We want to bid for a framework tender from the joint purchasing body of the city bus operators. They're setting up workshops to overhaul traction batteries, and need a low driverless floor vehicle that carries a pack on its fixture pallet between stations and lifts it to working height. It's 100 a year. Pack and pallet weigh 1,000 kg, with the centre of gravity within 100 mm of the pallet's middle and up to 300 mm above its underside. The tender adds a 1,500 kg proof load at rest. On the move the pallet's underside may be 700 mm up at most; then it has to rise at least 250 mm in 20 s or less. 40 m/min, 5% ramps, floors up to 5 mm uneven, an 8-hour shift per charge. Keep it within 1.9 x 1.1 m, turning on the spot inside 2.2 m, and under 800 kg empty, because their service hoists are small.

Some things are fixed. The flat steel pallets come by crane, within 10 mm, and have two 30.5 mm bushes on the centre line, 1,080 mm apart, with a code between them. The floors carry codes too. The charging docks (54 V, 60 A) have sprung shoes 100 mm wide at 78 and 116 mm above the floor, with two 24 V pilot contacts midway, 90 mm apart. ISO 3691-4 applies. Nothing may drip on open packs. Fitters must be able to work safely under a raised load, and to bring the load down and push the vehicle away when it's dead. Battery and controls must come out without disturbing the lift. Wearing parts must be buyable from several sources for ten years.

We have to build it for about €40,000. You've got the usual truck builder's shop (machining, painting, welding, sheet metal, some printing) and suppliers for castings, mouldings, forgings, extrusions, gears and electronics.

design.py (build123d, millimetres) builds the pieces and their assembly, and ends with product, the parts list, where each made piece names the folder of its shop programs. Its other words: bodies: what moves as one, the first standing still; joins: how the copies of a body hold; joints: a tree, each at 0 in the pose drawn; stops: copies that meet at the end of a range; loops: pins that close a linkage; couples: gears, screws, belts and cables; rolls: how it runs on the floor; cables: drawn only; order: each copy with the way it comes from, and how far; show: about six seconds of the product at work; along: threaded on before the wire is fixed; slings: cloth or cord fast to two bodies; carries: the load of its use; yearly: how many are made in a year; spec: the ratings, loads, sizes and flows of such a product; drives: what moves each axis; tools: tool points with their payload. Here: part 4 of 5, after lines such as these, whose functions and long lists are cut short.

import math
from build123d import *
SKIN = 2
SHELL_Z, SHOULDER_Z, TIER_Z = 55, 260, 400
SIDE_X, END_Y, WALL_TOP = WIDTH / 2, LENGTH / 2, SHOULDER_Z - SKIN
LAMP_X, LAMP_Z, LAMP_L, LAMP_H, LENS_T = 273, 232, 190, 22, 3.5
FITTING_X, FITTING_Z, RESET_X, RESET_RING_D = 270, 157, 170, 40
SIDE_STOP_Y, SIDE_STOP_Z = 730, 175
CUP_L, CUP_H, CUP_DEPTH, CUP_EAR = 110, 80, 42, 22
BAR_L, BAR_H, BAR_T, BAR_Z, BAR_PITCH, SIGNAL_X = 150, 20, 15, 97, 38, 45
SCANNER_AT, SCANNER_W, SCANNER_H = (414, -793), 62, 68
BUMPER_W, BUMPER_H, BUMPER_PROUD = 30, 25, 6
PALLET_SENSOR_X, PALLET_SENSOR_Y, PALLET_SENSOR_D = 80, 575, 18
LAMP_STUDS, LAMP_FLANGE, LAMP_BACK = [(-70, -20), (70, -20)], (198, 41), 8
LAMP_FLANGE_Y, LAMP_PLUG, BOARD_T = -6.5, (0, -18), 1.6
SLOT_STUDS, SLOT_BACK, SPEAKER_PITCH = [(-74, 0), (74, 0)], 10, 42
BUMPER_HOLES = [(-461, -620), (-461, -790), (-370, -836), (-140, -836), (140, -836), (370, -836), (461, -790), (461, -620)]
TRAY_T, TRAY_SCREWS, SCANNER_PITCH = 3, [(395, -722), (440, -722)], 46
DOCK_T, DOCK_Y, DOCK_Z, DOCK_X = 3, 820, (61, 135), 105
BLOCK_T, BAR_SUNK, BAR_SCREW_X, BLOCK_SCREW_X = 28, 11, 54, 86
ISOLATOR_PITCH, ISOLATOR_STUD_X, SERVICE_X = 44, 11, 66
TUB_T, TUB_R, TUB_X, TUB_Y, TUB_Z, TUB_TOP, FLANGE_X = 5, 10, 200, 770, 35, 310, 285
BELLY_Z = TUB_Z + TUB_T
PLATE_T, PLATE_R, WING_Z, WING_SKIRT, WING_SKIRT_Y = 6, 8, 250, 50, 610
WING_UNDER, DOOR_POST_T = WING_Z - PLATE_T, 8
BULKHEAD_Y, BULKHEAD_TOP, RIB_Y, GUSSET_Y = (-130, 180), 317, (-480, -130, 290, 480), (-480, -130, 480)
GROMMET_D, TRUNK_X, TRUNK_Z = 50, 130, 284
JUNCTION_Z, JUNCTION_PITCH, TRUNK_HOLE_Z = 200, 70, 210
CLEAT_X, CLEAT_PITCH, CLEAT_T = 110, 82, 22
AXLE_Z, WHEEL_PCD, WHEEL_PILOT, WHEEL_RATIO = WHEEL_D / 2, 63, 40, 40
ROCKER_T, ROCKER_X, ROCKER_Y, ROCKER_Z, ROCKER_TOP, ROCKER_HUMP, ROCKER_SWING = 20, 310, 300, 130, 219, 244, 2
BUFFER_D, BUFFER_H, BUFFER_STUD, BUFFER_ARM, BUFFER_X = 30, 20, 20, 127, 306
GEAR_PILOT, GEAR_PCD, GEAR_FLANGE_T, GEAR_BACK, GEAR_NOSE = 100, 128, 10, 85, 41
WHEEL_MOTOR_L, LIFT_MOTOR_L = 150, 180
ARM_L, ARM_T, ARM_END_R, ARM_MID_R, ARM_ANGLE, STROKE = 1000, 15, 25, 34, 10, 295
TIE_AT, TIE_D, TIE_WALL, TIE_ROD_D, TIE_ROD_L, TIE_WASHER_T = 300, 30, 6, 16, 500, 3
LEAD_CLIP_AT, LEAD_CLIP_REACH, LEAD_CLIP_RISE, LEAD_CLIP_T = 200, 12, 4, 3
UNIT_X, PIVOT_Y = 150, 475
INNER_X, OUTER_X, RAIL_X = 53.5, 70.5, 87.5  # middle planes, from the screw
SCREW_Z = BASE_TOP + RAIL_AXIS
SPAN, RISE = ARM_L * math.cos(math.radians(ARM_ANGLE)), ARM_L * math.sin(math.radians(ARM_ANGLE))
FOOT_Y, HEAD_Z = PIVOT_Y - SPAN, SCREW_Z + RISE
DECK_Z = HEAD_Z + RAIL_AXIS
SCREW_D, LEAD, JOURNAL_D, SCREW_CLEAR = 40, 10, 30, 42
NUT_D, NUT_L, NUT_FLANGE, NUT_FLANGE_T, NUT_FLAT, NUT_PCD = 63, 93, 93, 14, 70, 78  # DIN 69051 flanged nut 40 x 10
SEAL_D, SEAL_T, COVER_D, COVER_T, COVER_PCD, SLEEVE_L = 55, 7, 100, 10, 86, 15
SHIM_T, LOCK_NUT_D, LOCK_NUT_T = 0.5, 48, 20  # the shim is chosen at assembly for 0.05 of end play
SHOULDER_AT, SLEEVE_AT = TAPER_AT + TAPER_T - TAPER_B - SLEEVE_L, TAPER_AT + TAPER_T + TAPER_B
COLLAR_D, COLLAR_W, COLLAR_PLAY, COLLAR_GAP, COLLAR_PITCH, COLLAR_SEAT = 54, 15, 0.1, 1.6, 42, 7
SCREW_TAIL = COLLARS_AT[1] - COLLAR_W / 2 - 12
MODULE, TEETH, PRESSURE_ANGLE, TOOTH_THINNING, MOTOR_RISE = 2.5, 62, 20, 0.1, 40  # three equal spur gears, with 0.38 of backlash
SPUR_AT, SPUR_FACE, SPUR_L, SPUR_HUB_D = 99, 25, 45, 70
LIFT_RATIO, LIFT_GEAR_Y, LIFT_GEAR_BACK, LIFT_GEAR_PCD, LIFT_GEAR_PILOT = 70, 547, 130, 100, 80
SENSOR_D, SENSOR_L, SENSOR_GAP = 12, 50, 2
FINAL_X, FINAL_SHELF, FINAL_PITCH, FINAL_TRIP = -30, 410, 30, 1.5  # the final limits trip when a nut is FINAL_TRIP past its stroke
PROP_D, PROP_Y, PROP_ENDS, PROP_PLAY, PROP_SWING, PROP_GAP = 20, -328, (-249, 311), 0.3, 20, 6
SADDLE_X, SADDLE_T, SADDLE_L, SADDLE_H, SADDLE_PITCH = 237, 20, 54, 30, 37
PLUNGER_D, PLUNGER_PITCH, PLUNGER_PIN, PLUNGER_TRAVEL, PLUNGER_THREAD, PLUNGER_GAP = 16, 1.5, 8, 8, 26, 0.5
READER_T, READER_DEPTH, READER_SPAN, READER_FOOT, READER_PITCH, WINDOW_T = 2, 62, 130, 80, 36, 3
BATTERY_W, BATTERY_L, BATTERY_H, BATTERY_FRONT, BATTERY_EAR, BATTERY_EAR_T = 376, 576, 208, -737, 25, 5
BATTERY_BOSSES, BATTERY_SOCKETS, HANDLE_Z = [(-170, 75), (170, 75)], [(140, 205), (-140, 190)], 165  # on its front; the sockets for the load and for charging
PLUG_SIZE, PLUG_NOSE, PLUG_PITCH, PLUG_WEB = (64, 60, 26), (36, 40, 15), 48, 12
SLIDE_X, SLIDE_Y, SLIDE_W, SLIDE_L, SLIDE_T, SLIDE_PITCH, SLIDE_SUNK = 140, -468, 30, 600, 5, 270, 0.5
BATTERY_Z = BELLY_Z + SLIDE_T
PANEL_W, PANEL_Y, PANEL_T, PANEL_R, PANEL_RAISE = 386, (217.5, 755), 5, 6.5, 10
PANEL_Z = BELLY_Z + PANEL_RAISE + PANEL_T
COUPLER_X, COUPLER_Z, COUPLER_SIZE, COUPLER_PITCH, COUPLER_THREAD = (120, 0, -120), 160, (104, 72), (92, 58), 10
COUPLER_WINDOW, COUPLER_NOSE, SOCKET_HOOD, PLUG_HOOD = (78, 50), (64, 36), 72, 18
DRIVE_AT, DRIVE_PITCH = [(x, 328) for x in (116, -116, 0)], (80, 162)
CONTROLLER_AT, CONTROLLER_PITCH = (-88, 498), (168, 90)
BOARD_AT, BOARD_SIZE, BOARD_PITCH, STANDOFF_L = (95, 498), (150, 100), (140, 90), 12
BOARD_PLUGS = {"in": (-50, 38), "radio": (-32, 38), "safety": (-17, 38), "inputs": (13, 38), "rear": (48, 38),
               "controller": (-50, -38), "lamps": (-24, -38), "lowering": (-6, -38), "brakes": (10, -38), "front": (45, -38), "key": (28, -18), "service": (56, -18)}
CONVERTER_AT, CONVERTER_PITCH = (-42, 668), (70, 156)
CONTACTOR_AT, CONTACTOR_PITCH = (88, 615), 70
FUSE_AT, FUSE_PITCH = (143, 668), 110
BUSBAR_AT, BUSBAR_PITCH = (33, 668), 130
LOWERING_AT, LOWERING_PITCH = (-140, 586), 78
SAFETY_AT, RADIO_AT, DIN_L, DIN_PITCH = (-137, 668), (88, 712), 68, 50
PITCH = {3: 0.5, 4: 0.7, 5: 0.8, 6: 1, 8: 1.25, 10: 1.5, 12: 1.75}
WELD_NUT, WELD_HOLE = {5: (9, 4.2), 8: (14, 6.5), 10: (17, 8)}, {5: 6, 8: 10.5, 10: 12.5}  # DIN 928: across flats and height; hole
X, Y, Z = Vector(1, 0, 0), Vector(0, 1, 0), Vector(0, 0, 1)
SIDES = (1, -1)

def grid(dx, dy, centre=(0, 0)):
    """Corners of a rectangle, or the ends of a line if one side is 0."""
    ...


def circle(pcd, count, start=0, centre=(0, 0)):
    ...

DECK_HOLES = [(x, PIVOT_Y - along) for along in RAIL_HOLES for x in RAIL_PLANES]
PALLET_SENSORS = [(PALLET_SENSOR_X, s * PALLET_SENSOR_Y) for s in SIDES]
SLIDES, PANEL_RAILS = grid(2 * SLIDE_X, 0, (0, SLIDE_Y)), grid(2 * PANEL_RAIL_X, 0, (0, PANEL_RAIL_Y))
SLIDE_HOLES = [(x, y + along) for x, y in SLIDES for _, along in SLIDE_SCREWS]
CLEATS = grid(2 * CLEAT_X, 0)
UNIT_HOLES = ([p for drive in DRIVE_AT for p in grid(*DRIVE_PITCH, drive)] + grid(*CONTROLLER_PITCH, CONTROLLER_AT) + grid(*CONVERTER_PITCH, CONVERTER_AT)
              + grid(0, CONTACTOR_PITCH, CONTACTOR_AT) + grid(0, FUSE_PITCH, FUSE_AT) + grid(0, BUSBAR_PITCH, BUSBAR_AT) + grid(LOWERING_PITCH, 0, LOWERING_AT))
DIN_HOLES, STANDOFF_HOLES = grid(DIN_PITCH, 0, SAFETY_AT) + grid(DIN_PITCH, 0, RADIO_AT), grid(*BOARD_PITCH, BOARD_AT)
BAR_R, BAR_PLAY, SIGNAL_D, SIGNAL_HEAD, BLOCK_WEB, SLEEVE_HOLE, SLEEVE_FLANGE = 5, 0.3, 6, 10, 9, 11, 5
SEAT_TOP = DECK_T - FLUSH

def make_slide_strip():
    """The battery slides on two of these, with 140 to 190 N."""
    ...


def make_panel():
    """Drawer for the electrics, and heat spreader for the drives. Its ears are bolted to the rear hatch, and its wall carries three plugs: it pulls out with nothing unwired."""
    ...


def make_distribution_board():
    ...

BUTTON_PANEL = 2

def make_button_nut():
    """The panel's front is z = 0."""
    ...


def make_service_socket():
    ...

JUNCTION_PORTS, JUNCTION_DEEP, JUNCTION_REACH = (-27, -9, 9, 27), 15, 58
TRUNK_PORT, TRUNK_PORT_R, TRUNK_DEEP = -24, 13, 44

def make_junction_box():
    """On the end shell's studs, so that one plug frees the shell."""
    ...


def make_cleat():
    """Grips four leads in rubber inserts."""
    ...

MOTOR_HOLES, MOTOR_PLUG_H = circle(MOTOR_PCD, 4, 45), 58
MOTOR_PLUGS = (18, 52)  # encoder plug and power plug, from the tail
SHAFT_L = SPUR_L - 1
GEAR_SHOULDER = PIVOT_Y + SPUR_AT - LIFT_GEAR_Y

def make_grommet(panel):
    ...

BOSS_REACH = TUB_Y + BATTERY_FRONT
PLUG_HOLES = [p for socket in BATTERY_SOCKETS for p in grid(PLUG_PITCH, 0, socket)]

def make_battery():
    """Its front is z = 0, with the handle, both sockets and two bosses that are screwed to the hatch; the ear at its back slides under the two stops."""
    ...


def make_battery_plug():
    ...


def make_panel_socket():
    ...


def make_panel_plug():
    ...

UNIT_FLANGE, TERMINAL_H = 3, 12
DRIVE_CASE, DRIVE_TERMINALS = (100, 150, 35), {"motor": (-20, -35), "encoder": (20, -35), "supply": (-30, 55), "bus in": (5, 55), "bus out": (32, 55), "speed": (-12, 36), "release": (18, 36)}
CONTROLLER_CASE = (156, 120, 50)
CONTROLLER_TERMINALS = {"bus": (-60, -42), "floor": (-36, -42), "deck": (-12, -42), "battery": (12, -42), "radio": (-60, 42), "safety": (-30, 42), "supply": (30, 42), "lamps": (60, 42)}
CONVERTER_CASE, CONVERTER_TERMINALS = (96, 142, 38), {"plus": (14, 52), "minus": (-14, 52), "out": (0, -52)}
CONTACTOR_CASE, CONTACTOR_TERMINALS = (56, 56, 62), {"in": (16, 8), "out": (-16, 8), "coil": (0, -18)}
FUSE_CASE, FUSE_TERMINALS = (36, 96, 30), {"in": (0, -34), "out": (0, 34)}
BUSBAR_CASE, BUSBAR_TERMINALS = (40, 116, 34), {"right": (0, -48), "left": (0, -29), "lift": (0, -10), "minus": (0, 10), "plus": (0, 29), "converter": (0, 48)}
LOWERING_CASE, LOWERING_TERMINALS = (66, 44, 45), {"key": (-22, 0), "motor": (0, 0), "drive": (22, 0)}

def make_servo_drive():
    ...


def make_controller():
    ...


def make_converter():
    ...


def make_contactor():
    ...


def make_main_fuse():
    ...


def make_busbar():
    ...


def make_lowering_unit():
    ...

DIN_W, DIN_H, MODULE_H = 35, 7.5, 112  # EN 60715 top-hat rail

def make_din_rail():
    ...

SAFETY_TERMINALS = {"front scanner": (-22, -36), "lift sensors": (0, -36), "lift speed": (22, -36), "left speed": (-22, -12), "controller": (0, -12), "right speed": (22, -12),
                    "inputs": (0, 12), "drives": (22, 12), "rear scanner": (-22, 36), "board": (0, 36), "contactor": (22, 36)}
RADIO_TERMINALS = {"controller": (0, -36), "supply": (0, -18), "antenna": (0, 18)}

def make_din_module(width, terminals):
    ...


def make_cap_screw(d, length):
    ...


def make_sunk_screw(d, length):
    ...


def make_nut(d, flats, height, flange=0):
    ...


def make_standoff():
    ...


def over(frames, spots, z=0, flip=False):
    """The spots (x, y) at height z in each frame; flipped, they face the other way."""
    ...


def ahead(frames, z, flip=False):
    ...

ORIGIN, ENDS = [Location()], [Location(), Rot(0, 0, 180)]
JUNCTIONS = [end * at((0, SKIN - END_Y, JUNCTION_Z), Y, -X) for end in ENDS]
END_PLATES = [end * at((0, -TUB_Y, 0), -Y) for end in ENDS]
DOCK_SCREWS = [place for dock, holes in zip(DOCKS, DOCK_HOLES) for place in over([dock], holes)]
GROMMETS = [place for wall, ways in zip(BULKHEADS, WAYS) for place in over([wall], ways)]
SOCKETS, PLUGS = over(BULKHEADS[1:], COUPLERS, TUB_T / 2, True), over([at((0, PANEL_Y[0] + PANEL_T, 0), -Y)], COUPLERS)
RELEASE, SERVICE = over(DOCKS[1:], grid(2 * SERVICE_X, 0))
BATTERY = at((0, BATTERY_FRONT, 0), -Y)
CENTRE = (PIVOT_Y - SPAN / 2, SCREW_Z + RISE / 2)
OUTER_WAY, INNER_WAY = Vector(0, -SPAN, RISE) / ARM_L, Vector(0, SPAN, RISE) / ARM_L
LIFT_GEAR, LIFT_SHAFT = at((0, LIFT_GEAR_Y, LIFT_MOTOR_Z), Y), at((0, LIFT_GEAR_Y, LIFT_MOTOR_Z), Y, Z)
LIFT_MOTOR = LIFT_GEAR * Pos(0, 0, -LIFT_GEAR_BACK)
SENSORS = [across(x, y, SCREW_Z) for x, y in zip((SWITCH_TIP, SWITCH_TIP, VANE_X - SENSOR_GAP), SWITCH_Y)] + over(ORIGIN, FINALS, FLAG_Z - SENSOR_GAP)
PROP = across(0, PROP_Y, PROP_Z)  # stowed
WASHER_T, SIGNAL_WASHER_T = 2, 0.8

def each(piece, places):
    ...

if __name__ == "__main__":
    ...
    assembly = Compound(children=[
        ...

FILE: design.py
        SERVICE * make_service_socket(),  # Service socket-1
        SERVICE * Pos(0, 0, BUTTON_PANEL - DOCK_T) * make_button_nut(),  # Service socket nut-1
        *each(make_junction_box(), JUNCTIONS),  # Junction box
        *each(make_cap_screw(5, 16), ahead(DOCK_SCREWS, BLOCK_WEB)),  # End unit screw
        *each(make_cleat(), over(JUNCTIONS, CLEATS)),  # Cable cleat
        *each(make_slide_strip(), over(ORIGIN, SLIDES, BELLY_Z)),  # Slide strip
        *each(make_sunk_screw(4, 10), over(ORIGIN, SLIDE_HOLES, BATTERY_Z - SLIDE_SUNK)),  # Slide screw
        BATTERY * make_battery(),  # Battery-1
        *each(make_cap_screw(8, 20), over(END_PLATES[:1], BATTERY_BOSSES, PLATE_T)),  # Battery screw
        *each(make_battery_plug(), over([BATTERY], BATTERY_SOCKETS)),  # Battery plug
        *each(make_cap_screw(4, 20), over([BATTERY], PLUG_HOLES, PLUG_WEB)),  # Plug screw
        *each(make_grommet(TUB_T), GROMMETS),  # Grommet
        *each(make_grommet(PLATE_T), over(END_PLATES, [(0, TRUNK_HOLE_Z)], PLATE_T / 2)),  # Hatch grommet
        make_panel(),  # Panel-1
        *each(make_cap_screw(8, 20), over(END_PLATES[1:], BATTERY_BOSSES, PLATE_T)),  # Panel screw
        *each(make_nut(8, 13, 6.8), over(END_PLATES[1:], BATTERY_BOSSES, -PANEL_T, True)),  # Panel nut
        *each(make_panel_socket(), SOCKETS),  # Panel socket
        *each(make_panel_plug(), PLUGS),  # Panel plug
        *each(make_cap_screw(5, 12), over(SOCKETS, grid(*COUPLER_PITCH), TUB_T) + over(PLUGS, grid(*COUPLER_PITCH), PANEL_T)),  # Coupler screw
        *each(make_servo_drive(), over(ORIGIN, DRIVE_AT, PANEL_Z)),  # Servo drive
        Pos(*CONTROLLER_AT, PANEL_Z) * make_controller(),  # Controller-1
        Pos(*CONVERTER_AT, PANEL_Z) * make_converter(),  # Converter-1
        Pos(*CONTACTOR_AT, PANEL_Z) * make_contactor(),  # Contactor-1
        Pos(*FUSE_AT, PANEL_Z) * make_main_fuse(),  # Main fuse-1
        Pos(*BUSBAR_AT, PANEL_Z) * make_busbar(),  # Busbar block-1
        Pos(*LOWERING_AT, PANEL_Z) * make_lowering_unit(),  # Lowering unit-1
        *each(make_din_rail(), over(ORIGIN, [SAFETY_AT, RADIO_AT], PANEL_Z)),  # DIN rail
        *each(make_cap_screw(4, 8), over(ORIGIN, UNIT_HOLES, PANEL_Z + UNIT_FLANGE) + over(ORIGIN, DIN_HOLES, PANEL_Z + 1)),  # Unit screw
        Pos(*SAFETY_AT, PANEL_Z) * make_din_module(67.5, SAFETY_TERMINALS),  # Safety controller-1
        Pos(*RADIO_AT, PANEL_Z) * make_din_module(30, RADIO_TERMINALS),  # Radio-1
        *each(make_standoff(), over(ORIGIN, STANDOFF_HOLES, PANEL_Z)),  # Standoff
        Pos(*BOARD_AT, PANEL_Z + STANDOFF_L) * make_distribution_board(),  # Distribution board-1
        *each(make_cap_screw(3, 8), over(ORIGIN, STANDOFF_HOLES, PANEL_Z + STANDOFF_L + BOARD_T)),  # Board screw
    ])


# ======================================================================== Cables
# 48 V: battery with its own fuse, 150 A (300 A for 10 s) -> plug -> fuse 125 A -> isolator -> main contactor -> busbar block, 40 A a branch -> three servo drives.
# Charge: contact bars, 54 V 60 A -> second plug -> the pack's own charge contactor, which has no bypass. Only the charger's 24 V, on the two signal pins, closes it:
# the plus bar is dead away from the dock, and the dock, or a hand charger clamped on the block, wakes a pack that has cut off flat.
# 24 V: isolator -> converter, 10 A -> distribution board -> fused branches to controller, safety controller with scanners, radio, brake release and both junction boxes.
# The converter is ahead of the main contactor, so the controls start first and stay alive through a stop.
# Each motor: phases and brake in one lead, encoder in another, from its own drive. CANopen and drive logic run from the controller through all three drives.
# Stop buttons and bumpers: the safety controller sends two different test pulses out through board, trunk and junction box, and reads each contact and each loop
# back on an input of its own. Any one button opens both its channels; a pressed edge joins its two loops, so that the pulses cross; a cut or shorted core shows too.
# Each scanner has its own lead to the safety controller: 24 V, two safety outputs, four field selects, the warning field, and Ethernet, which goes on to the controller.
# The safety controller reads all three encoders from their drives, and the lift's five sensors on two channels. It picks the fields by speed and direction,
# and the narrow ones for a stand or the dock only below 0.05 m/s, where the bumper's 6 mm are enough. A warning field slows the vehicle by its drives.
# It allows 0.3 m/s unless the deck is down, and frees the lift only at rest with the station's fields clear, which keeps hands from between deck, pallet and posts.
# It holds the main contactor and the drives' safe-torque-off; when it drops them the spring brakes close. It does so if a final limit is uncovered, 3.3 of the nut's way
# (0.46 s) or more before a collar, and keeps the lift off unless the prop is stowed. From a final limit only the pendant drives the lift back, at a crawl.
# Recovery: turned one way, the key switch puts 24 V on both wheel drives' brake release inputs, so that the vehicle can be pushed or towed. Held the other way, it works
# the lowering unit, whose relay takes the lift motor off its drive, lays its phases on three resistors and only then frees its brake: the load sinks onto the posts
# below the motor's rated speed, with no drive, contactor or 48 V, and stops when the key is let go. Either way the torque is held off. The 24 V come
# through diodes from the vehicle or from a battery on the service socket, which also takes the pendant (CANopen, enabling switch).
# Service: every lead of the frame ends on one of three sockets in the rear bulkhead. With the rear end shell, its trunk, antenna and scanner unplugged, hatch and panel
# pull out as one drawer; all its leads lie under the hood's edge.
# Lamps and speaker: controller -> board, with MOSFETs for the lamps -> trunk -> junction box. Code readers and battery management go to the controller.
# The pallet sensors plug into the deck's reader, whose lead, with a core that bonds the deck, passes round three pivots of the scissors and keeps its length.
RED, SHEATH, ORANGE, GREEN, GREY, YELLOW = "red rubber", "black rubber", "#f07818 plastic", "#2a9a48 plastic", "grey plastic", "#e8c020 plastic"
BEND = 3.6  # radius, in diameters
CABLES = []
PORT_CORES = {  # the trunk's cores on the pins of a junction box's ports
    "end stop": ("STOP_TEST_A", "END_STOP_A", "STOP_TEST_B", "END_STOP_B"), "side stop": ("STOP_TEST_A", "SIDE_STOP_A", "STOP_TEST_B", "SIDE_STOP_B"),
    "bumper": ("EDGE_TEST_A", "EDGE_A", "EDGE_TEST_B", "EDGE_B"), "reset": ("24V", "RESET"), "lamps": ("24V", "LAMPS"), "speaker": ("SPEAKER_A", "SPEAKER_B"),
}


def cable(d, finish, *corners, bend=BEND):
    """Straight runs between corners (x, y, z) or (x, y, z, body). The bend at which the body changes is left free."""
    points, bodies = [Vector(*c[:3]) for c in corners], [c[3] if len(c) > 3 else "frame" for c in corners]
    ways = [(b - a).normalized() for a, b in zip(points, points[1:])]
    through = [(bodies[0], points[0], ways[0])]
    for k, (before, after) in enumerate(zip(ways, ways[1:]), 1):
        half, radius = math.radians(before.get_angle(after)) / 2, bend * d
        leg, crown = radius * math.tan(half), (after - before).normalized() * (radius / math.cos(half) - radius)
        arc = [(points[k] - before * leg, before), (points[k] + crown, (before + after).normalized()), (points[k] + after * leg, after)]
        through += [(bodies[k], *stop) for stop in (arc if bodies[k] == bodies[k - 1] else arc[2:]) if (stop[0] - through[-1][1]).length > 0.5]
    through.append((bodies[-1], points[-1], ways[-1]))
    CABLES.append({"d": d, "finish": finish, "through": [[body, list(point), list(way)] for body, point, way in through]})


def terminals(place, height, spots):
    return {name: (place[0] + x, place[1] + y, PANEL_Z + height + TERMINAL_H) for name, (x, y) in spots.items()}


def above(point, z):
    return (*point[:2], z)


def drop(end, z):
    """Comes down on a terminal from the level z."""
    return above(end, z), end


def bridge(d, finish, start, end, z, *by):
    """From one terminal up to the level z, along it by the places (x, y), and down to another."""
    cable(d, finish, start, above(start, z), *[above(p, z) for p in by], *drop(end, z))


def trunk(side, dx, dz, *ys):
    """Places in line with the upper grommets: power on the right, signals on the left."""
    return [(side * TRUNK_X + dx, y, TRUNK_Z + dz) for y in ys]


GLAND_PITCH, RIGHT, MIDDLE, LEFT = 20, 0, 1, 2


def socket(coupler, column, row):
    """A gland on top of a socket's hood, in the drive bay."""
    return COUPLER_X[coupler] + GLAND_PITCH * column, BULKHEAD_Y[1] - 38 - 24 * row, COUPLER_Z + COUPLER_SIZE[1] / 2


def from_plug(d, finish, gland, end, *by):
    """From a gland (coupler, column, row) in a plug's back to a terminal: straight on to y, then at the level z by the places (x, y)."""
    coupler, column, row = gland
    x, level = COUPLER_X[coupler] + GLAND_PITCH * column, COUPLER_Z + GLAND_PITCH * row
    y, z, *places = by or (None, level)
    cable(d, finish, (x, PANEL_Y[0] + PANEL_T + PLUG_HOOD, level), *([(x, y, level)] if by else []), *[above(p, z) for p in places], *drop(end, z))


RIGHT_DRIVE, LEFT_DRIVE, LIFT_DRIVE = (terminals(place, DRIVE_CASE[2], DRIVE_TERMINALS) for place in DRIVE_AT)
MAIN = terminals(CONTACTOR_AT, CONTACTOR_CASE[2], CONTACTOR_TERMINALS)
CONTROLLER, CONVERTER = terminals(CONTROLLER_AT, CONTROLLER_CASE[2], CONTROLLER_TERMINALS), terminals(CONVERTER_AT, CONVERTER_CASE[2], CONVERTER_TERMINALS)
FUSE, BUSBAR = terminals(FUSE_AT, FUSE_CASE[2], FUSE_TERMINALS), terminals(BUSBAR_AT, BUSBAR_CASE[2], BUSBAR_TERMINALS)
SAFETY, RADIO = terminals(SAFETY_AT, MODULE_H, SAFETY_TERMINALS), terminals(RADIO_AT, MODULE_H, RADIO_TERMINALS)
LOWERING = terminals(LOWERING_AT, LOWERING_CASE[2], LOWERING_TERMINALS)
BOARD = terminals(BOARD_AT, STANDOFF_L + BOARD_T + 4 - TERMINAL_H, BOARD_PLUGS)
(LOAD_X, LOAD_Z), (CHARGE_X, CHARGE_Z) = BATTERY_SOCKETS
PLUG_Y, LOAD_TOP, CHARGE_FOOT = BATTERY_FRONT - PLUG_SIZE[2] / 2, LOAD_Z + PLUG_SIZE[1] / 2, CHARGE_Z - PLUG_SIZE[1] / 2
STUD_Y, LUG_X, LUG_Y = DOCK_Y - 16, BAR_SCREW_X + 12, 20 + SLEEVE_FLANGE - DOCK_Y
PLUS_Z, MINUS_Z = (BAR_Z + s * BAR_PITCH / 2 for s in SIDES)

# Power, 25 mm2; drives and converter 2 x 6 mm2. The battery slides out under the pulled plug's leads, and the charging leads let the hatch swing open
for finish, dx, column in ((RED, 10, 1), (SHEATH, -10, 0)):
    x = LOAD_X + dx
    cable(9, finish, (x, PLUG_Y, LOAD_TOP), (x, PLUG_Y, TRUNK_Z + 6), *trunk(1, dx, 6, -500), *drop(socket(RIGHT, column, 0), TRUNK_Z + 6))
from_plug(9, RED, (RIGHT, 0, -1), FUSE["in"], 390, 130)
from_plug(9, SHEATH, (RIGHT, -2, 1), BUSBAR["minus"], 360, 150)
cable(9, RED, (ISOLATOR_STUD_X, STUD_Y, BAR_Z), (ISOLATOR_STUD_X, 745, BAR_Z), (ISOLATOR_STUD_X, 745, 184), *drop(FUSE["out"], 184), bend=3.2)
cable(9, RED, (-ISOLATOR_STUD_X, STUD_Y, BAR_Z), (-ISOLATOR_STUD_X, 756, BAR_Z), (-ISOLATOR_STUD_X, 735, 208), *drop(MAIN["in"], 208))
bridge(9, RED, MAIN["out"], BUSBAR["plus"], 162)
bridge(10, SHEATH, BUSBAR["right"], RIGHT_DRIVE["supply"], 140, (70, 480))
bridge(10, SHEATH, BUSBAR["left"], LEFT_DRIVE["supply"], 160, (0, 430))
bridge(10, SHEATH, BUSBAR["lift"], LIFT_DRIVE["supply"], 148, (-15, 565))
bridge(5, SHEATH, BUSBAR["converter"], CONVERTER["minus"], 130)
cable(5, RED, (-7 - ISOLATOR_STUD_X, STUD_Y + 4, BAR_Z), (-38, STUD_Y + 4, BAR_Z), (-38, 760, BAR_Z), (-38, 760, 134), *drop(CONVERTER["plus"], 134))
for finish, z, dx in ((RED, PLUS_Z, 12), (SHEATH, MINUS_Z, -12)):
    cable(9, finish, (LUG_X, LUG_Y, z), (LUG_X, PLUG_Y, z), (CHARGE_X + dx, PLUG_Y, z), (CHARGE_X + dx, PLUG_Y, CHARGE_FOOT))
for s in SIDES:
    x, y = s * (SIGNAL_X - 2), PLUG_Y + 6 * s
    cable(3, GREY, (x, SIGNAL_WASHER_T + 3 - DOCK_Y, BAR_Z), (x, y, BAR_Z), (CHARGE_X, y, BAR_Z), (CHARGE_X, y, CHARGE_FOOT))

# Motors: a bow between each rocker and the frame
for hand, s, coupler in (("right", 1, RIGHT), ("left", -1, LEFT)):
    tail, rocker = ROCKER_X - ROCKER_T / 2 - GEAR_BACK - WHEEL_MOTOR_L, f"{hand} rocker"
    for d, finish, plug, column in ((6, GREEN, MOTOR_PLUGS[0], -2), (9, ORANGE, MOTOR_PLUGS[1], -1)):
        x = s * (tail + plug)
        cable(d, finish, (x, 0, AXLE_Z + MOTOR_PLUG_H, rocker), (x, 0, 185, rocker), (x, 74, 250), *drop(socket(coupler, s * column, 0), 245), bend=4.9)
ENCODER_PLUG, POWER_PLUG = (tuple((LIFT_MOTOR * Pos(0, MOTOR_PLUG_H, plug - LIFT_MOTOR_L)).position) for plug in MOTOR_PLUGS)
bridge(6, GREEN, ENCODER_PLUG, socket(MIDDLE, -1, 0), TRUNK_Z + 8)
bridge(9, ORANGE, POWER_PLUG, socket(MIDDLE, 0, 0), TRUNK_Z - 8)
from_plug(9, ORANGE, (RIGHT, -1, -1), RIGHT_DRIVE["motor"], 260, 136)
from_plug(6, GREEN, (RIGHT, 1, -1), RIGHT_DRIVE["encoder"], 260, 124)
from_plug(9, ORANGE, (LEFT, -1, -1), LEFT_DRIVE["motor"], 260, 138)
from_plug(6, GREEN, (LEFT, 2, -1), LEFT_DRIVE["encoder"], 260, 124)
from_plug(9, ORANGE, (MIDDLE, -1, 1), LOWERING["motor"], 410, 158)
from_plug(6, GREEN, (MIDDLE, 1, -1), LIFT_DRIVE["encoder"], 260, 124)
bridge(9, ORANGE, LIFT_DRIVE["motor"], LOWERING["drive"], 150)

# Control bay
bridge(6, GREY, CONVERTER["out"], BOARD["in"], 128)
bridge(5, GREY, BOARD["controller"], CONTROLLER["supply"], 138)
bridge(6, GREY, BOARD["lamps"], CONTROLLER["lamps"], 140)
bridge(4, GREY, BOARD["radio"], RADIO["supply"], 200)
bridge(6, YELLOW, BOARD["safety"], SAFETY["board"], 218)
bridge(8, YELLOW, BOARD["inputs"], SAFETY["inputs"], 210)
bridge(4, YELLOW, SAFETY["contactor"], MAIN["coil"], 206)
bridge(5, YELLOW, SAFETY["drives"], RIGHT_DRIVE["bus out"], 218)
bridge(5, GREY, SAFETY["controller"], CONTROLLER["safety"], 218)
bridge(5, GREEN, RADIO["controller"], CONTROLLER["radio"], 198)
bridge(5, GREEN, RIGHT_DRIVE["speed"], SAFETY["right speed"], 204)
bridge(5, GREEN, LEFT_DRIVE["speed"], SAFETY["left speed"], 210)

bridge(5, GREEN, LIFT_DRIVE["speed"], SAFETY["lift speed"], 204)
for dx, drive, z in ((2.5, RIGHT_DRIVE, 124), (-2.5, LEFT_DRIVE, 118)):
    bridge(4, GREY, (BOARD["brakes"][0] + dx, *BOARD["brakes"][1:]), drive["release"], z)
bridge(4, GREY, BOARD["lowering"], LOWERING["key"], 128)
bridge(6, GREY, CONTROLLER["bus"], LEFT_DRIVE["bus in"], 140)
bridge(6, GREY, LEFT_DRIVE["bus out"], LIFT_DRIVE["bus in"], 140)
bridge(6, GREY, LIFT_DRIVE["bus out"], RIGHT_DRIVE["bus in"], 132)
cable(5, GREY, (SERVICE_X, DOCK_Y - 34, BAR_Z), (SERVICE_X, 760, BAR_Z), (SERVICE_X, 760, 134), (50, 655, 134), *drop(BOARD["key"], 134))
cable(5, GREY, (-SERVICE_X, DOCK_Y - 34, BAR_Z), (-SERVICE_X, 760, BAR_Z), (-SERVICE_X, 760, 144), (75, 605, 144), *drop(BOARD["service"], 144))

# Signals from the ends and the middle. Behind each end shell its trunk lies in a loop, which lets the shell come 300 out before the plug is pulled
LOOP_Y, LOOP_Z, HOLE_Z = SKIN - END_Y + TRUNK_DEEP, JUNCTION_Z + TRUNK_PORT, TRUNK_HOLE_Z + 8
TRUNK_LOOP = [(-TRUNK_PORT_R, LOOP_Y, LOOP_Z), (-180, LOOP_Y, LOOP_Z), (-180, LOOP_Y, 240), (-8, LOOP_Y, HOLE_Z), (-8, -746, HOLE_Z)]
SCANNER_LEAD = [(*SCANNER_AT, WING_UNDER - 12), (*SCANNER_AT, 205), (8, -797, 205), (8, -745, 205)]


def at_rear(corners):
    return [(-x, -y, z) for x, y, z in corners]


cable(9, YELLOW, *TRUNK_LOOP, (-8, -746, 300), (-140, -500, 295), *trunk(-1, -10, 6, -180), *drop(socket(LEFT, -1, 0), TRUNK_Z + 6), bend=3)
cable(7, YELLOW, *SCANNER_LEAD, (8, -745, 280), *trunk(-1, -10, -7, -450), *drop(socket(LEFT, -1, 1), TRUNK_Z - 7))
cable(6, GREY, (LOAD_X - 24, PLUG_Y, LOAD_TOP), (LOAD_X - 24, PLUG_Y, 266), (-120, -260, 266), *trunk(-1, 10, -5, -180), *drop(socket(LEFT, 0, 0), TRUNK_Z - 5))
bridge(6, GREY, (0, 0, BELLY_Z + READER_DEPTH + 12), socket(LEFT, 2, 1), 222)
# The lift's sensors: each lead's lane (x, z) beside the bracket, its place in the middle grommet, and its gland
SENSOR_LEADS = [((-19, 358), (4, -10), 2), ((-29, SCREW_Z), (-6, 10), 0), ((-21, SCREW_Z), (4, 10), 1), ((FINAL_X, 358), (-8, -10), -2), ((FINAL_X, 365), (-8, -2), -1)]
for sensor, ((x, z), (dx, dz), column) in zip(SENSORS, SENSOR_LEADS):
    tail = tuple((sensor * Pos(0, 0, -SENSOR_L)).position)
    elbow = above(tail, z) if x == FINAL_X else (x, *tail[1:])
    cable(4, YELLOW, tail, elbow, (x, PROP_Y + 25, z), *trunk(0, dx, dz, -220, -100), *drop(socket(MIDDLE, column, 1), TRUNK_Z + dz))
from_plug(9, YELLOW, (LEFT, 2, 1), BOARD["front"], 300, 106)
from_plug(7, YELLOW, (LEFT, -2, 1), SAFETY["front scanner"], 290, 208)
from_plug(6, GREY, (LEFT, 2, 0), CONTROLLER["battery"], 360, 140)
from_plug(6, GREY, (LEFT, 1, -1), CONTROLLER["floor"], 360, 140)
from_plug(5, GREY, (MIDDLE, -2, 0), CONTROLLER["deck"], 290, 136)
from_plug(8, YELLOW, (MIDDLE, -2, 1), SAFETY["lift sensors"], 300, 214)
cable(9, YELLOW, *at_rear(TRUNK_LOOP), *drop(BOARD["rear"], 106), bend=3)
cable(7, YELLOW, *at_rear(SCANNER_LEAD), *drop(SAFETY["rear scanner"], 206))


def on_arm(x, body, along, off):
    """Beside an arm: along it from the centre pin toward the rear, and above its middle line."""
    way = INNER_WAY if body == "inner arms" else -OUTER_WAY
    return (x, CENTRE[0] + along * way.Y - off * way.Z, CENTRE[1] + along * way.Z + off * way.Y, body)


def through_clip(plane, body, way):
    return [on_arm(UNIT_X - plane - ARM_T / 2 - LEAD_CLIP_RISE, body, LEAD_CLIP_AT + k * way * 25, way * LEAD_CLIP_REACH) for k in (-1, 1)]


READER_Z, WRAP = DECK_Z - READER_DEPTH, 25
ARM_LANE, MIDDLE_LANE = UNIT_X - 70, UNIT_X - 88
cable(5, GREY, *[(*p, "deck") for p in ((0, 0, READER_Z - 12), (0, 0, READER_Z - 38), (30, 100, READER_Z - 38), (50, 200, 566), (ARM_LANE, 260, 566), (ARM_LANE, 400, HEAD_Z + WRAP), (ARM_LANE, PIVOT_Y + WRAP, HEAD_Z + WRAP))],
      on_arm(ARM_LANE, "inner arms", ARM_L / 2 + 20, -WRAP), on_arm(ARM_LANE, "inner arms", 270, -WRAP), *through_clip(INNER_X, "inner arms", -1), on_arm(MIDDLE_LANE, "inner arms", 60, WRAP), on_arm(MIDDLE_LANE, "inner arms", -WRAP, WRAP),
      on_arm(MIDDLE_LANE, "outer arms", -16, -WRAP), on_arm(MIDDLE_LANE, "outer arms", 40, -WRAP), *through_clip(OUTER_X, "outer arms", 1), on_arm(MIDDLE_LANE + 4, "outer arms", 310, 34), on_arm(ARM_LANE, "outer arms", 400, 34),
      on_arm(ARM_LANE, "outer arms", ARM_L / 2 + 32, 34), (ARM_LANE, PIVOT_Y + 30, SCREW_Z - 38), (ARM_LANE, 372, SCREW_Z - 38), (ARM_LANE, 372, TRUNK_Z + 6), *trunk(0, 11, 6, 205), *drop(socket(MIDDLE, 1, 0), TRUNK_Z + 6), bend=WRAP / 5)
for s, (x, y) in zip(SIDES, PALLET_SENSORS):
    lane = [(s * 38, y, 552), (s * 38, s * 440, 552), (s * 38, s * 380, 590), (s * 47, s * 120, 590), (s * 47, 0, READER_Z + 20), (s * 31, 0, READER_Z + 20)]
    cable(4, SHEATH, *[(*p, "deck") for p in ((x, y, DECK_Z + SEAT_TOP - SENSOR_L), (x, y, 552), *lane)])

# Both ends, from the junction box
LANE, CLEAR_LANE, PORTS = SKIN - END_Y + JUNCTION_DEEP, -819, [JUNCTION_Z + z for z in JUNCTION_PORTS]
LAMP_END = (SKIN - END_Y + LAMP_BACK + BOARD_T + 4, LAMP_Z + LAMP_PLUG[1])
STOP_DEEP, STOP_TOP = CUP_DEPTH + 38, 19  # the contact blocks' upper terminals


def spur(s, finish, side, port, *corners):
    cable(4, finish, *[(s * x, s * y, z) for x, y, z in ((side * JUNCTION_REACH, LANE, PORTS[port]), (side * (CLEAT_X + 24), LANE, PORTS[port]), *corners)])


for s in SIDES:
    for side in SIDES:
        spur(s, SHEATH, side, 3, (side * 165, CLEAR_LANE, PORTS[3]), (side * LAMP_X, CLEAR_LANE, LAMP_END[1]), (side * LAMP_X, *LAMP_END))
    spur(s, YELLOW, 1, 1, (165, -797, PORTS[1]), (FITTING_X, -797, PORTS[1] + 2), (FITTING_X, SKIN - END_Y + STOP_DEEP, PORTS[1] + 2), (FITTING_X, SKIN - END_Y + STOP_DEEP, FITTING_Z + STOP_TOP))
    spur(s, GREY, 1, 0, (138, -795, 165), (RESET_X, -795, FITTING_Z), (RESET_X, 31 - END_Y, FITTING_Z))
    spur(s, YELLOW, -1, 2, (-170, CLEAR_LANE, 204), (SKIN - SIDE_X + STOP_DEEP, CLEAR_LANE, 204), (SKIN - SIDE_X + STOP_DEEP, -SIDE_STOP_Y, PORTS[2] + 2), (SKIN - SIDE_X + STOP_DEEP, -SIDE_STOP_Y, SIDE_STOP_Z + STOP_TOP))
    spur(s, YELLOW, -1, 0, (-150, LANE, 130), (-200, -798, 90), (-200, -798, SHELL_Z - BUMPER_H / 2), (-200, BUMPER_W - BUMPER_PROUD - END_Y, SHELL_Z - BUMPER_H / 2))
WINDOW_Y = END_Y - SKIN - SLOT_BACK - 26
spur(1, GREY, -1, 1, (-170, CLEAR_LANE, PORTS[1]), (-205, CLEAR_LANE, PORTS[1]), (-240, -790, 170), (-FITTING_X, -790, FITTING_Z), (-FITTING_X, -WINDOW_Y, FITTING_Z))
cable(3, SHEATH, (FITTING_X, WINDOW_Y, FITTING_Z), (FITTING_X, 787, FITTING_Z), (FITTING_X, 787, 66), (240, 787, 66), (240, 787, 141), (52, 787, 141), (52, 763, 141), (52, 763, 212), *drop(RADIO["antenna"], 212))


# ======================================================================== Product
def n(name, *numbers):
    return [f"{name}-{k}" for k in numbers]


def run(name, first, last):
    return n(name, *range(first, last + 1))


def part(name, index, size):
    """The index-th set, counted from 0, of size copies."""
    return run(name, index * size + 1, (index + 1) * size)


def made(name, material, finish):
    return {name: {"folder": name.lower().replace(" ", "_"), "material": material, "finish": finish}}


def bought(name, finish, material, grams, **more):
    return {"bought": name, "finish": finish, "material": material, "grams": grams, **more}


def standard(name, finish="blackened steel"):
    return {"bought": name, "finish": finish}


def thread(d, spots, start, end, male=False, pitch=None):
    return [{"male": male, "d": d, "pitch": pitch or PITCH[d], "from": [x, y, start], "to": [x, y, end]} for x, y in spots]


def cross_thread(d, x, start, end, z):
    """A tapped hole along Y."""
    return [{"male": False, "d": d, "pitch": PITCH[d], "from": [x, start, z], "to": [x, end, z]}]


AXIS = [(0, 0)]
BLUE, BLACK, FRAME_GREY = "#0a2cf5 paint", "black paint", "#26282c paint"
S355, S235, DC01, C45, CRMO = "structural steel S355", "mild steel S235", "steel DC01", "steel C45", "alloy steel 42CrMo4"
MADE = [
    *[(name, S355, FRAME_GREY) for name in ("Tub", "Bulkhead", "Rear bulkhead", "Lift pad", "Battery stop", "Panel stop", "Panel rail", "Cheek", "End plate", "Backstay",
                                            "Rib", "Gusset", "Pivot lug", "Door post", "Rocker arm", "Rocker boss", "Castor pad")],
    *[(name, S235, FRAME_GREY) for name in ("Right wing", "Left wing", "Castor seat")],
    *[(name, S355, BLACK) for name in ("Rear base", "Front base", "Scissor arm", "Deck", "Post foot", "Post tube", "Post head", "Post cap")],
    *[(name, DC01, BLUE) for name in ("Shoulder", "Tier wall", "Tier top", "Hood lug", "Side door", "End shell")], ("Sill", S235, BLUE),
    *[(name, DC01, BLACK) for name in ("Stop cup", "Scanner tray", "Dock bracket", "Service bracket", "Reader bracket", "Gear guard")],
    *[(name, S235, "zinc steel") for name in ("Keeper", "End washer", "Motor mount", "Switch bracket", "Limit flag", "Prop saddle", "Prop quadrant")],
    *[(name, S355, "#e8c020 paint") for name in ("Prop shaft", "Prop hook", "Prop lever", "Prop vane")],
    *[(name, S355, "zinc steel") for name in ("Tie tube", "Long tie tube", "Outer tie spacer", "Inner tie spacer")],
    *[(name, CRMO, "ground steel") for name in ("Rocker pin", "Centre pin", "Head pin")],
    ("Nut carrier", CRMO, "blackened steel"), ("Thrust housing", CRMO, "blackened steel"),
    *[(name, C45, "blackened steel") for name in ("Bearing cover", "Wheel hub", "Arm spacer", "Locator seat", "Lift rail", "Roller track")],
    ("Seal sleeve", C45, "bright steel"), *[(name, "stainless steel 303", "stainless steel") for name in ("Locator pin", "Diamond pin")],
    ("Guide washer", "phosphor bronze", "bronze"), ("Slide strip", "HDPE", "white plastic"),
    ("Bellows rim", "aluminium 5052-H32", "black anodised aluminium"), ("Panel", "aluminium 5052-H32", "aluminium"),
    ("Diffuser", "acrylic", "#b8ffee plastic"), ("Deck window", "acrylic", "clear"), ("Slot window", "PA12", "#0c1440 plastic"), ("Charging block", "acetal (POM)", "black plastic"),
    ("Contact bar", "copper", "tin"), ("Contact sleeve", "brass C360", "tin"), ("Signal pin", "brass C360", "brass"), ("Lamp board", "FR4", "white plastic"), ("Distribution board", "FR4", "green plastic"),
]
WHEEL_GEARBOX = f"planetary gearbox {WHEEL_RATIO}:1, flange output on sealed taper roller bearings, 150 N m, 9 kN radial"
LIFT_GEARBOX = f"planetary gearbox {LIFT_RATIO}:1, size 115, keyed shaft 25, 210 N m"
WHEEL_MOTOR = "brushless servo motor 48 V 750 W, 2.4 N m, 3000 rpm, with 24 V spring brake of 3.2 N m and 2500-line encoder"
LIFT_MOTOR_NAME = "brushless servo motor 48 V 1000 W, 3.2 N m, 3000 rpm, with 24 V spring brake of 4 N m and multi-turn absolute encoder"
CASTOR = "heavy twin-wheel swivel castor 150 x 45 polyurethane, 200 high, 6203 bearings, plate 145 x 145, 1100 kg"
BALL_SCREW = "ball screw and nut 40 x 10, 1270 long, 52.9 kN dynamic, 152 kN static"
COLLAR = "two-piece steel clamp collar 30 x 54 x 15"
STOP_BUTTON = "emergency stop button 22 mm, 40 mm head, twist release, 2 NC"
RESET_BUTTON = "push button 22 mm, momentary, flush, 1 NO"
RELEASE_SWITCH = "key switch 22 mm, 3 positions, left maintained, right spring return, 2 NO, 24 V 3 A"
SERVICE_SOCKET = "keyed 8-pole panel socket 22 mm, 24 V 5 A, with dust cap"
INDEX_PLUNGER = "index plunger M16x1.5, pin 8, travel 8, no rest position"
COUPLER = "half of a floating blind-mate docking connector, 3 mm of float each way, finger-safe, with modules for 150 A, 40 A and signals"
TAPER = "steep-angle taper roller bearing 31306, 30 x 72 x 20.75"
ROLLER = "needle track roller bearing STO 25, 25 x 52 x 16"
BOUGHT = {
    "Wheel gearbox case": bought(WHEEL_GEARBOX, "aluminium", "steel", 3300, threads=thread(6, MOTOR_HOLES, -GEAR_BACK, 14 - GEAR_BACK)),
    "Wheel gearbox output": bought(WHEEL_GEARBOX, "bright steel", "steel", 2600, threads=thread(10, circle(WHEEL_PCD, 6), GEAR_NOSE, GEAR_NOSE - 18)),
    "Wheel gearbox input": bought(WHEEL_GEARBOX, "bright steel", "steel", 190),
    "Lift gearbox case": bought(LIFT_GEARBOX, "aluminium", "steel", 5200, threads=thread(6, MOTOR_HOLES, -LIFT_GEAR_BACK, 14 - LIFT_GEAR_BACK) + thread(8, circle(LIFT_GEAR_PCD, 4), 0, -16)),
    "Lift gearbox output": bought(LIFT_GEARBOX, "bright steel", "steel", 2000, threads=thread(8, AXIS, GEAR_SHOULDER + SHAFT_L, GEAR_SHOULDER + SHAFT_L - 20)),
    "Lift gearbox input": bought(LIFT_GEARBOX, "bright steel", "steel", 190),
    "Wheel motor case": bought(WHEEL_MOTOR, "black paint", "aluminium", 2700), "Wheel motor rotor": bought(WHEEL_MOTOR, "bright steel", "steel", 900),
    "Lift motor case": bought(LIFT_MOTOR_NAME, "black paint", "aluminium", 3300), "Lift motor rotor": bought(LIFT_MOTOR_NAME, "bright steel", "steel", 1200),
    "Tyre": bought("press-on antistatic polyurethane tyre on a steel band 200 x 70 x 170, 93 Shore A, 900 kg", "#8a4a22 plastic", "polyurethane on steel", 1600),
    "Castor plate": bought(CASTOR, "zinc steel", "steel", 1800), "Castor fork": bought(CASTOR, "zinc steel", "steel", 2300), "Castor wheel": bought(CASTOR, "#8a4a22 plastic", "polyurethane on steel", 2350),
    "Rocker bush": bought("flanged sintered bush 30 x 38 x 20, flange 46 x 4", "bronze", "sintered bronze", 70),
    "Rocker buffer": bought("rubber buffer 30 x 20 M8, one stud 20 mm", "black rubber", "rubber", 35, threads=thread(8, AXIS, 0, BUFFER_STUD, True)),
    "Arm bush": bought("flanged composite bush 25 x 28 x 16.5, flange 35 x 1.5", "bronze", "steel, bronze and PTFE", 19),
    "Roller inner ring": bought(ROLLER, "ground steel", "bearing steel 100Cr6", 50), "Roller outer ring": bought(ROLLER, "ground steel", "bearing steel 100Cr6", 130),
    "Circlip": bought("shaft circlip DIN 471 25 x 1.2, groove 23.9 x 1.3", "blackened steel", "spring steel", 1.8),
    "Ball screw": bought(BALL_SCREW, "bright steel", "bearing steel", 11000, threads=thread(SCREW_D, AXIS, SCREW_TAIL + 2, SHOULDER_AT - 1, True, LEAD)
                         + thread(JOURNAL_D, AXIS, SLEEVE_AT + SLEEVE_L - 3, SPUR_AT, True, 1.5) + thread(8, AXIS, SPUR_AT + SHAFT_L, SPUR_AT + SHAFT_L - 20)),
    "Ball nut": bought(BALL_SCREW, "grey steel", "bearing steel", 1471, threads=thread(SCREW_D, AXIS, -NUT_FLANGE_T, NUT_L - NUT_FLANGE_T, False, LEAD) + cross_thread(6, 0, -NUT_FLANGE / 2, 8 - NUT_FLANGE / 2, -NUT_FLANGE_T / 2)),
    "Stop collar cap": bought(COLLAR, "blackened steel", "steel", 78),
    "Stop collar base": bought(COLLAR, "blackened steel", "steel", 82, threads=[t for x, _ in grid(COLLAR_PITCH, 0) for t in cross_thread(6, x, -COLLAR_GAP / 2, -12, 0)]),
    "Grease nipple": bought("straight cone-head grease nipple M6 x 1, 15.5 long", "zinc steel", "steel", 3.1, threads=thread(6, AXIS, 0, -5.5, True)),
    "Taper bearing cup": bought(TAPER, "ground steel", "bearing steel 100Cr6", 129), "Taper bearing cone": bought(TAPER, "ground steel", "bearing steel 100Cr6", 261),
    "Shaft seal": bought("radial shaft seal 40 x 55 x 7", "black rubber", "rubber NBR", 12),
    "Lock nut": bought("precision lock nut M30 x 1.5, 48 x 20, with three locking pins, 160 kN static", "blackened steel", "steel", 160, threads=thread(JOURNAL_D, AXIS, 0, LOCK_NUT_T, False, 1.5)),
    "Lift gear": bought(f"spur gear module {MODULE}, {TEETH} teeth, face 25, C45 with hardened teeth, hub 70, bore 25, keyway", "blackened steel", "steel", 4090),
    "Key": bought("parallel key DIN 6885 A 8 x 7 x 40", "bright steel", "steel", 17),
    "Tie rod": standard(f"ROD M16x{TIE_ROD_L}", "zinc steel"), "Tie washer": standard("ISO7089 M16", "zinc steel"), "Tie nut": standard("ISO4032 M16", "zinc steel"),
    "Dowel": standard("ISO2338 10x20", "ground steel"), "Panel nut": standard("ISO4032 M8", "zinc steel"), "Plunger nut": standard("ISO4035 M16x1.5", "zinc steel"),
    "Index plunger body": bought(INDEX_PLUNGER, "zinc steel", "zinc steel", 35, threads=thread(PLUNGER_D, AXIS, -1, -PLUNGER_THREAD, True, PLUNGER_PITCH)),
    "Index plunger pin": bought(INDEX_PLUNGER, "black plastic", "steel pin, blackened, with a pa6 knob", 35),
    "Thrust washer": bought("hardened thrust washer AS 2542, 25 x 42 x 1", "bright steel", "spring steel", 7),
    "Bearing shim": bought("shim ring DIN 988 56 x 72 x 0.5", "bright steel", "steel", 6),
    "Wedge washer": bought("wedge lock washer pair M8, 8.7 x 16.6 x 2.5", "zinc steel", "steel", 3),
    "Door washer": bought("large washer DIN 440 M6, 6.6 x 22 x 2", "blackened steel", "steel", 5),
    "Signal washer": bought("large washer ISO 7093 M3, 3.2 x 9 x 0.8", "brass", "brass", 0.4),
    **{name: bought(f"square weld nut DIN 928 M{d}", FRAME_GREY, "mild steel", grams, threads=thread(d, AXIS, 0, WELD_NUT[d][1]))
       for name, d, grams in (("Frame nut", 10, 13), ("Buffer nut", 8, 7), ("Dock nut", 5, 2))},
    "Proximity sensor": bought("inductive safety proximity sensor M12 x 1, 24 V, two OSSD outputs, 4 mm", "nickel", "brass", 25, threads=thread(SENSOR_D, AXIS, 8 - SENSOR_L, -0.5, True, 1)),
    "Sensor nut": bought("lock nut M12 x 1", "nickel", "brass", 4, threads=thread(SENSOR_D, AXIS, 0, 4, False, 1)),
    "Pallet sensor": bought("flush inductive proximity sensor M18 x 1, 24 V, PNP, 12 mm, 9.7 assured", "nickel", "brass", 55, threads=thread(PALLET_SENSOR_D, AXIS, 8 - SENSOR_L, -0.5, True, 1)),
    "Pallet sensor nut": bought("lock nut M18 x 1", "nickel", "brass", 8, threads=thread(PALLET_SENSOR_D, AXIS, 0, 4, False, 1)),
    "Code reader": bought("2D code reader camera with ring light and autofocus lens, 20 to 400 mm, 24 V 5 W", "black paint", "aluminium", 220, threads=thread(4, grid(READER_PITCH, READER_PITCH), 0, -9)),
    "Bellows": bought("lift table bellows 584 x 1384, PU-coated polyester fabric, 16 pleats, 100 to 510 high", "black fabric", "fabric", 1800, flexible=True),
    "Bumper": bought("pressure-sensitive safety edge 30 x 25, four-wire, nose outward, on a mitred aluminium carrier", "black rubber", "EPDM on aluminium", 1000, threads=thread(4, BUMPER_HOLES, 0, -8)),
    "Bumper screw": bought("flanged button head socket screw M4 x 10, flange 9.4, ISO 7380-2, with a threadlocker patch", "blackened steel", "steel", 1.7, threads=thread(4, AXIS, 0, -10, True)),
    "Weld stud": bought("weld stud ISO 13918 PT M4 x 16", "copper", "mild steel", 1.6, threads=thread(4, AXIS, 1.5, 16, True)),
    "Flange nut": bought("flange nut M4", "zinc steel", "steel", 1.2, threads=thread(4, AXIS, 0, 4.6)),
    "Speaker": bought("loudspeaker 52 mm, 8 ohm, 3 W", "black paint", "steel", 95), "Antenna": bought("WLAN patch antenna 2.4 and 5 GHz", "grey plastic", "ABS", 30),
    "Stop legend": bought("yellow legend disc 60 mm for a 22 mm stop button", "#f08a28 plastic", "PVC", 3),
    "Stop button body": bought(STOP_BUTTON, "black plastic", "PA6", 14, threads=thread(22, AXIS, -13, -0.5, True, 1.5)), "Stop button head": bought(STOP_BUTTON, "#e0401c plastic", "PA6", 14),
    "Stop button nut": bought(STOP_BUTTON, "grey plastic", "PA6", 4, threads=thread(22, AXIS, -8, -BUTTON_PANEL, False, 1.5)), "Stop button contacts": bought(STOP_BUTTON, "grey plastic", "PA6", 28),
    "Reset legend": bought("black legend disc 40 mm for a 22 mm button", "black plastic", "PVC", 1),
    "Release switch": bought(RELEASE_SWITCH, "chrome", "zinc", 70, threads=thread(22, AXIS, -22, -0.5, True, 1.5)),
    "Service socket": bought(SERVICE_SOCKET, "nickel", "brass", 60, threads=thread(22, AXIS, -22, -0.5, True, 1.5)),
    "Reset button": bought(RESET_BUTTON, "black plastic", "PA6", 25, threads=thread(22, AXIS, -22, -0.5, True, 1.5)),
    **{name: bought(unit, "grey plastic", "PA6", 4, threads=thread(22, AXIS, -8, -BUTTON_PANEL, False, 1.5))
       for name, unit in (("Reset button nut", RESET_BUTTON), ("Release switch nut", RELEASE_SWITCH), ("Service socket nut", SERVICE_SOCKET))},
    "Scanner": bought("safety laser scanner 24 V 4 W, 270 degrees, 3 m, switched protective and warning fields, Ethernet", "black plastic", "PC", 300, threads=thread(3, grid(SCANNER_PITCH, SCANNER_PITCH), 0, 7)),
    "Cable lug": bought("angled ring terminal M6, 25 mm2", "tin", "copper", 12),
    "Isolator": bought("battery isolator switch 60 V 150 A", "red plastic", "PA6", 220),
    "Junction box": bought("M12 junction box, 8 ports, 24 V, each pin wired through on its own terminal, with an angled 19-pole M23 trunk plug", "#e8c020 plastic", "PBT", 300),
    "Battery": bought("LiFePO4 battery pack 48 V 210 Ah in a steel case, with fuse, protection BMS, thermistors, and a charge contactor closed by the charger's pilot", "#5a6068 paint", "steel", 95000,
                      threads=thread(8, BATTERY_BOSSES, BOSS_REACH, BOSS_REACH - 16) + thread(4, PLUG_HOLES, 0, -10)),
    "Battery plug": bought("keyed, finger-safe two-pole battery plug 160 A with four pilot contacts", "#f07818 plastic", "PA6", 220),
    "Grommet": bought("rubber grommet for a 50 mm hole, 50 x 44, 5 mm panel", "black rubber", "rubber", 7, flexible=True),
    "Hatch grommet": bought("rubber grommet for a 50 mm hole, 50 x 44, 6 mm panel", "black rubber", "rubber", 8, flexible=True),
    "Cable clip": bought("nylon loop clip for a 5 mm cable, M5", "black plastic", "PA6", 1),
    "Cable cleat": bought("strain relief bar for four cables of 4 mm, with rubber inserts", "black plastic", "PA6", 20),
    "Servo drive": bought("servo drive 48 V, 30 A rated, 80 A peak, CANopen, safe torque off, brake output with release input, encoder output", "#30343a paint", "aluminium", 700),
    "Controller": bought("AGV navigation controller 24 V 20 W, CANopen, Ethernet, audio output", "aluminium", "aluminium", 1100),
    "Converter": bought("DC-DC converter 48 V to 24 V, 240 W, with input fuse", "aluminium", "aluminium", 650),
    "Contactor": bought("DC contactor 48 V 150 A, 24 V coil, with precharge resistor", "black plastic", "PA6", 450),
    "Main fuse": bought("fuse 125 A 80 V in its holder", "black plastic", "PA6", 160),
    "Busbar block": bought("two-pole power distribution block 160 A with three 40 A fuses", "grey plastic", "PA6", 280),
    "Lowering unit": bought("dynamic brake unit: 24 V changeover relay with guided contacts for three phases and a brake, three 0.68 ohm resistors, 10 kJ", "aluminium", "aluminium", 350),
    "Panel socket": bought(f"socket {COUPLER}", "grey paint", "aluminium", 550, threads=thread(5, grid(*COUPLER_PITCH), 0, -COUPLER_THREAD)),
    "Panel plug": bought(f"plug {COUPLER}", "grey paint", "aluminium", 350, threads=thread(5, grid(*COUPLER_PITCH), 0, -COUPLER_THREAD)),
    "DIN rail": bought("top-hat rail EN 60715 35 x 7.5", "zinc steel", "steel", 23),
    "Safety controller": bought("modular safety controller 24 V 8 W, two-channel inputs, six test pulse outputs, evaluation of four-wire edges, speed monitor for three encoders, Ethernet, with DIN rail clip", "#e8c020 plastic", "PC", 480),
    "Radio": bought("WLAN radio client 24 V 4 W, with DIN rail clip", "grey plastic", "PC", 250),
    "Standoff": bought("hexagon standoff M3 x 12, male-female", "brass", "brass", 2.4, threads=thread(3, AXIS, -6, 0, True) + thread(3, AXIS, STANDOFF_L, 4)),
    "Window screw": standard("TAPPING 2.9x9.5", "zinc steel"), "Shell screw": standard("ISO7380 M6x8", BLUE),
    # Screws and nuts of the running gear, the lift and the battery go in with medium-strength threadlocker, unless they have a wedge washer
    **{name: standard(size) for size, names in {
        "ISO4762 M3x8": ["Scanner screw", "Board screw", "Signal screw"], "ISO4762 M4x8": ["Reader screw", "Unit screw"], "ISO4762 M4x20": ["Plug screw"],
        "ISO4762 M5x8": ["Reader bracket screw", "Tray screw"], "ISO4762 M5x10": ["Guard screw"], "ISO4762 M5x12": ["Clip screw", "Flag screw", "Coupler screw"], "ISO4762 M5x16": ["End unit screw"],
        "ISO4762 M6x8": ["Lever stop screw"], "ISO4762 M6x10": ["Dock bracket screw"], "ISO4762 M6x12": ["Switch bracket screw", "End plate screw"], "ISO4762 M6x16": ["Keeper screw", "Post screw", "Seat screw", "Collar screw"],
        "ISO4762 M6x20": ["Motor screw", "Cover screw"], "ISO4762 M6x30": ["Bar screw"],
        "ISO4762 M8x20": ["End screw", "Battery screw", "Panel screw"], "ISO4762 M8x25": ["Wheel gearbox screw", "Lift gearbox screw", "Mount screw"], "ISO4762 M8x30": ["Nut screw"], "ISO4762 M8x40": ["Saddle screw"],
        "ISO4762 M10x20": ["Castor screw"], "ISO4762 M10x25": ["Wheel screw", "Castor bolt", "Base bolt"],
        "ISO7380 M5x8": ["Lower rim screw"], "ISO7380 M6x10": ["Hood screw", "Door screw"],
        "ISO10642 M4x10": ["Slide screw"], "ISO10642 M5x16": ["Upper rim screw", "Quadrant screw"], "ISO10642 M8x20": ["Cap screw"], "ISO10642 M8x25": ["Base screw", "Deck screw"],
    }.items() for name in names},
}

HANDS, WINGS = ("right", "left"), ["Right wing-1", "Left wing-1"]
BODIES = {
    "frame": ["Tub-1"],
    "outer arms": [*run("Scissor arm", 1, 4), "Tie tube-1", *n("Outer tie spacer", 1, 2), "Tie rod-1", *n("Tie washer", 1, 2), *n("Tie nut", 1, 2), "Cable clip-1", "Clip screw-1", *run("Arm bush", 1, 12),
                   *n("Centre pin", 1, 2), *n("Head pin", 1, 2), *run("Thrust washer", 1, 4), *run("Roller inner ring", 5, 8), *run("Guide washer", 5, 8), *run("Circlip", 1, 4), *run("Circlip", 9, 12)],
    "inner arms": [*run("Scissor arm", 5, 8), "Long tie tube-1", *n("Inner tie spacer", 1, 2), "Tie rod-2", *n("Tie washer", 3, 4), *n("Tie nut", 3, 4), "Cable clip-2", "Clip screw-2", *run("Arm bush", 13, 24)],
    "deck": ["Deck-1", *run("Lift rail", 1, 4), *run("Deck screw", 1, len(DECK_HOLES)), *n("Head pin", 3, 4), *run("Arm spacer", 5, 8), *run("Guide washer", 9, 12), *run("Circlip", 13, 16),
             *n("Locator seat", 1, 2), "Locator pin-1", "Diamond pin-1", *run("Seat screw", 1, 8), *n("Pallet sensor", 1, 2), *n("Pallet sensor nut", 1, 2),
             "Deck window-1", "Reader bracket-2", *part("Reader bracket screw", 1, 4), "Code reader-2", *part("Reader screw", 1, 4), "Bellows rim-2", *run("Upper rim screw", 1, 12)],
    "lift gear": ["Lift gearbox output-1", "Lift gear-3", "Key-3", "End washer-3", "Wedge washer-3", "End screw-3"],
    "lift rotor": ["Lift motor rotor-1", "Lift gearbox input-1"],
    "prop": ["Prop shaft-1", *n("Prop hook", 1, 2), "Prop lever-1", "Prop vane-1", "Index plunger body-1", "Plunger nut-1"],
    "prop latch": ["Index plunger pin-1"],
    **{f"roller {k}": [f"Roller outer ring-{k}"] for k in range(1, 9)},
    **{f"castor {k}": [f"Castor fork-{k}"] for k in range(1, 5)},
    **{f"castor wheel {k}": [f"Castor wheel-{k}"] for k in range(1, 9)},
}
JOINS = [["Safety controller-1", "DIN rail-1", "clamp"], ["Radio-1", "DIN rail-2", "clamp"]]
JOINTS, LOOPS, COUPLES, STOP_LIST, DRIVES = [], [], [], [], []


def hinge(name, on, point, axis, **more):
    JOINTS.append({"name": name, "type": "hinge", "on": on, "moves": name, "at": list(point), "axis": list(axis), **more})


def join(how, first, others):
    JOINS.extend([first, other, how] for other in others)


# Frame, hood, shells and posts: MIG fillets in a fixture; the studs by capacitor discharge, the nuts by projection welds
join("weld", "Tub-1", WINGS + ["Bulkhead-1", "Rear bulkhead-1"] + run("Cheek", 1, 4) + run("Rib", 1, 8) + run("Gusset", 1, 6) + run("Lift pad", 1, 4) + n("Panel rail", 1, 2))
join("weld", "Bulkhead-1", n("Battery stop", 1, 2))
join("weld", "Rear bulkhead-1", n("Panel stop", 1, 2))
join("weld", "Prop shaft-1", [*n("Prop hook", 1, 2), "Prop lever-1", "Prop vane-1"])
join("weld", "Dock bracket-1", n("Dock nut", 1, 2))
join("weld", "Service bracket-1", run("Dock nut", 3, 6))
join("weld", "Shoulder-1", n("Tier wall", 1, 2) + run("Hood lug", 1, 6))
join("weld", "Tier top-1", n("Tier wall", 1, 2))
join("weld", "Tier wall-1", ["Tier wall-2"])  # ground flush
join("glue", "Bellows-1", n("Bellows rim", 1, 2))
join("glue", "Deck-1", ["Deck window-1"])
join("press", "Motor mount-1", n("Dowel", 5, 6))
join("press", "Locator seat-1", ["Locator pin-1"])
join("press", "Locator seat-2", ["Diamond pin-1"])
for i in range(4):
    join("weld", f"Post tube-{i + 1}", [f"Post foot-{i + 1}", f"Post head-{i + 1}"])
    join("press", f"Lift pad-{i + 1}", [f"Dowel-{i + 1}"])
for i in range(8):
    join("press", f"Scissor arm-{i + 1}", [f"Arm bush-{i // 4 * 12 + i % 4 + 1 + 4 * eye}" for eye in range(3)])

for pin, count, first in (("Centre pin", 2, 1), ("Nut carrier", 2, 5), ("Head pin", 4, 9), ("Thrust housing", 2, 17)):
    for i in range(count):
        join("snap", f"{pin}-{i + 1}", n("Circlip", first + 2 * i, first + 2 * i + 1))

SWING = math.degrees(math.asin((RISE + STROKE) / ARM_L)) - ARM_ANGLE
JOINTS.append({"name": "lift", "type": "slide", "on": "frame", "moves": "deck", "at": [0, PIVOT_Y, HEAD_Z], "axis": [0, 0, 1], "range": [0, STROKE]})
hinge("outer arms", "frame", (0, PIVOT_Y, SCREW_Z), -X, range=[0, SWING])
hinge("inner arms", "outer arms", (0, *CENTRE), X, range=[0, 2 * SWING])
LOOPS.append({"between": ["deck", "inner arms"], "at": [0, PIVOT_Y, HEAD_Z], "axis": [1, 0, 0]})
hinge("lift gear", "frame", LIFT_GEAR.position, Y)
hinge("lift rotor", "frame", LIFT_MOTOR.position, Y)
hinge("prop", "frame", (PROP * Pos(0, 0, SADDLE_X)).position, X, range=[0, PROP_SWING], after={"lift": STROKE, "prop latch": PLUNGER_TRAVEL}, holds_by=["Index plunger pin-1", "Prop quadrant-1"])
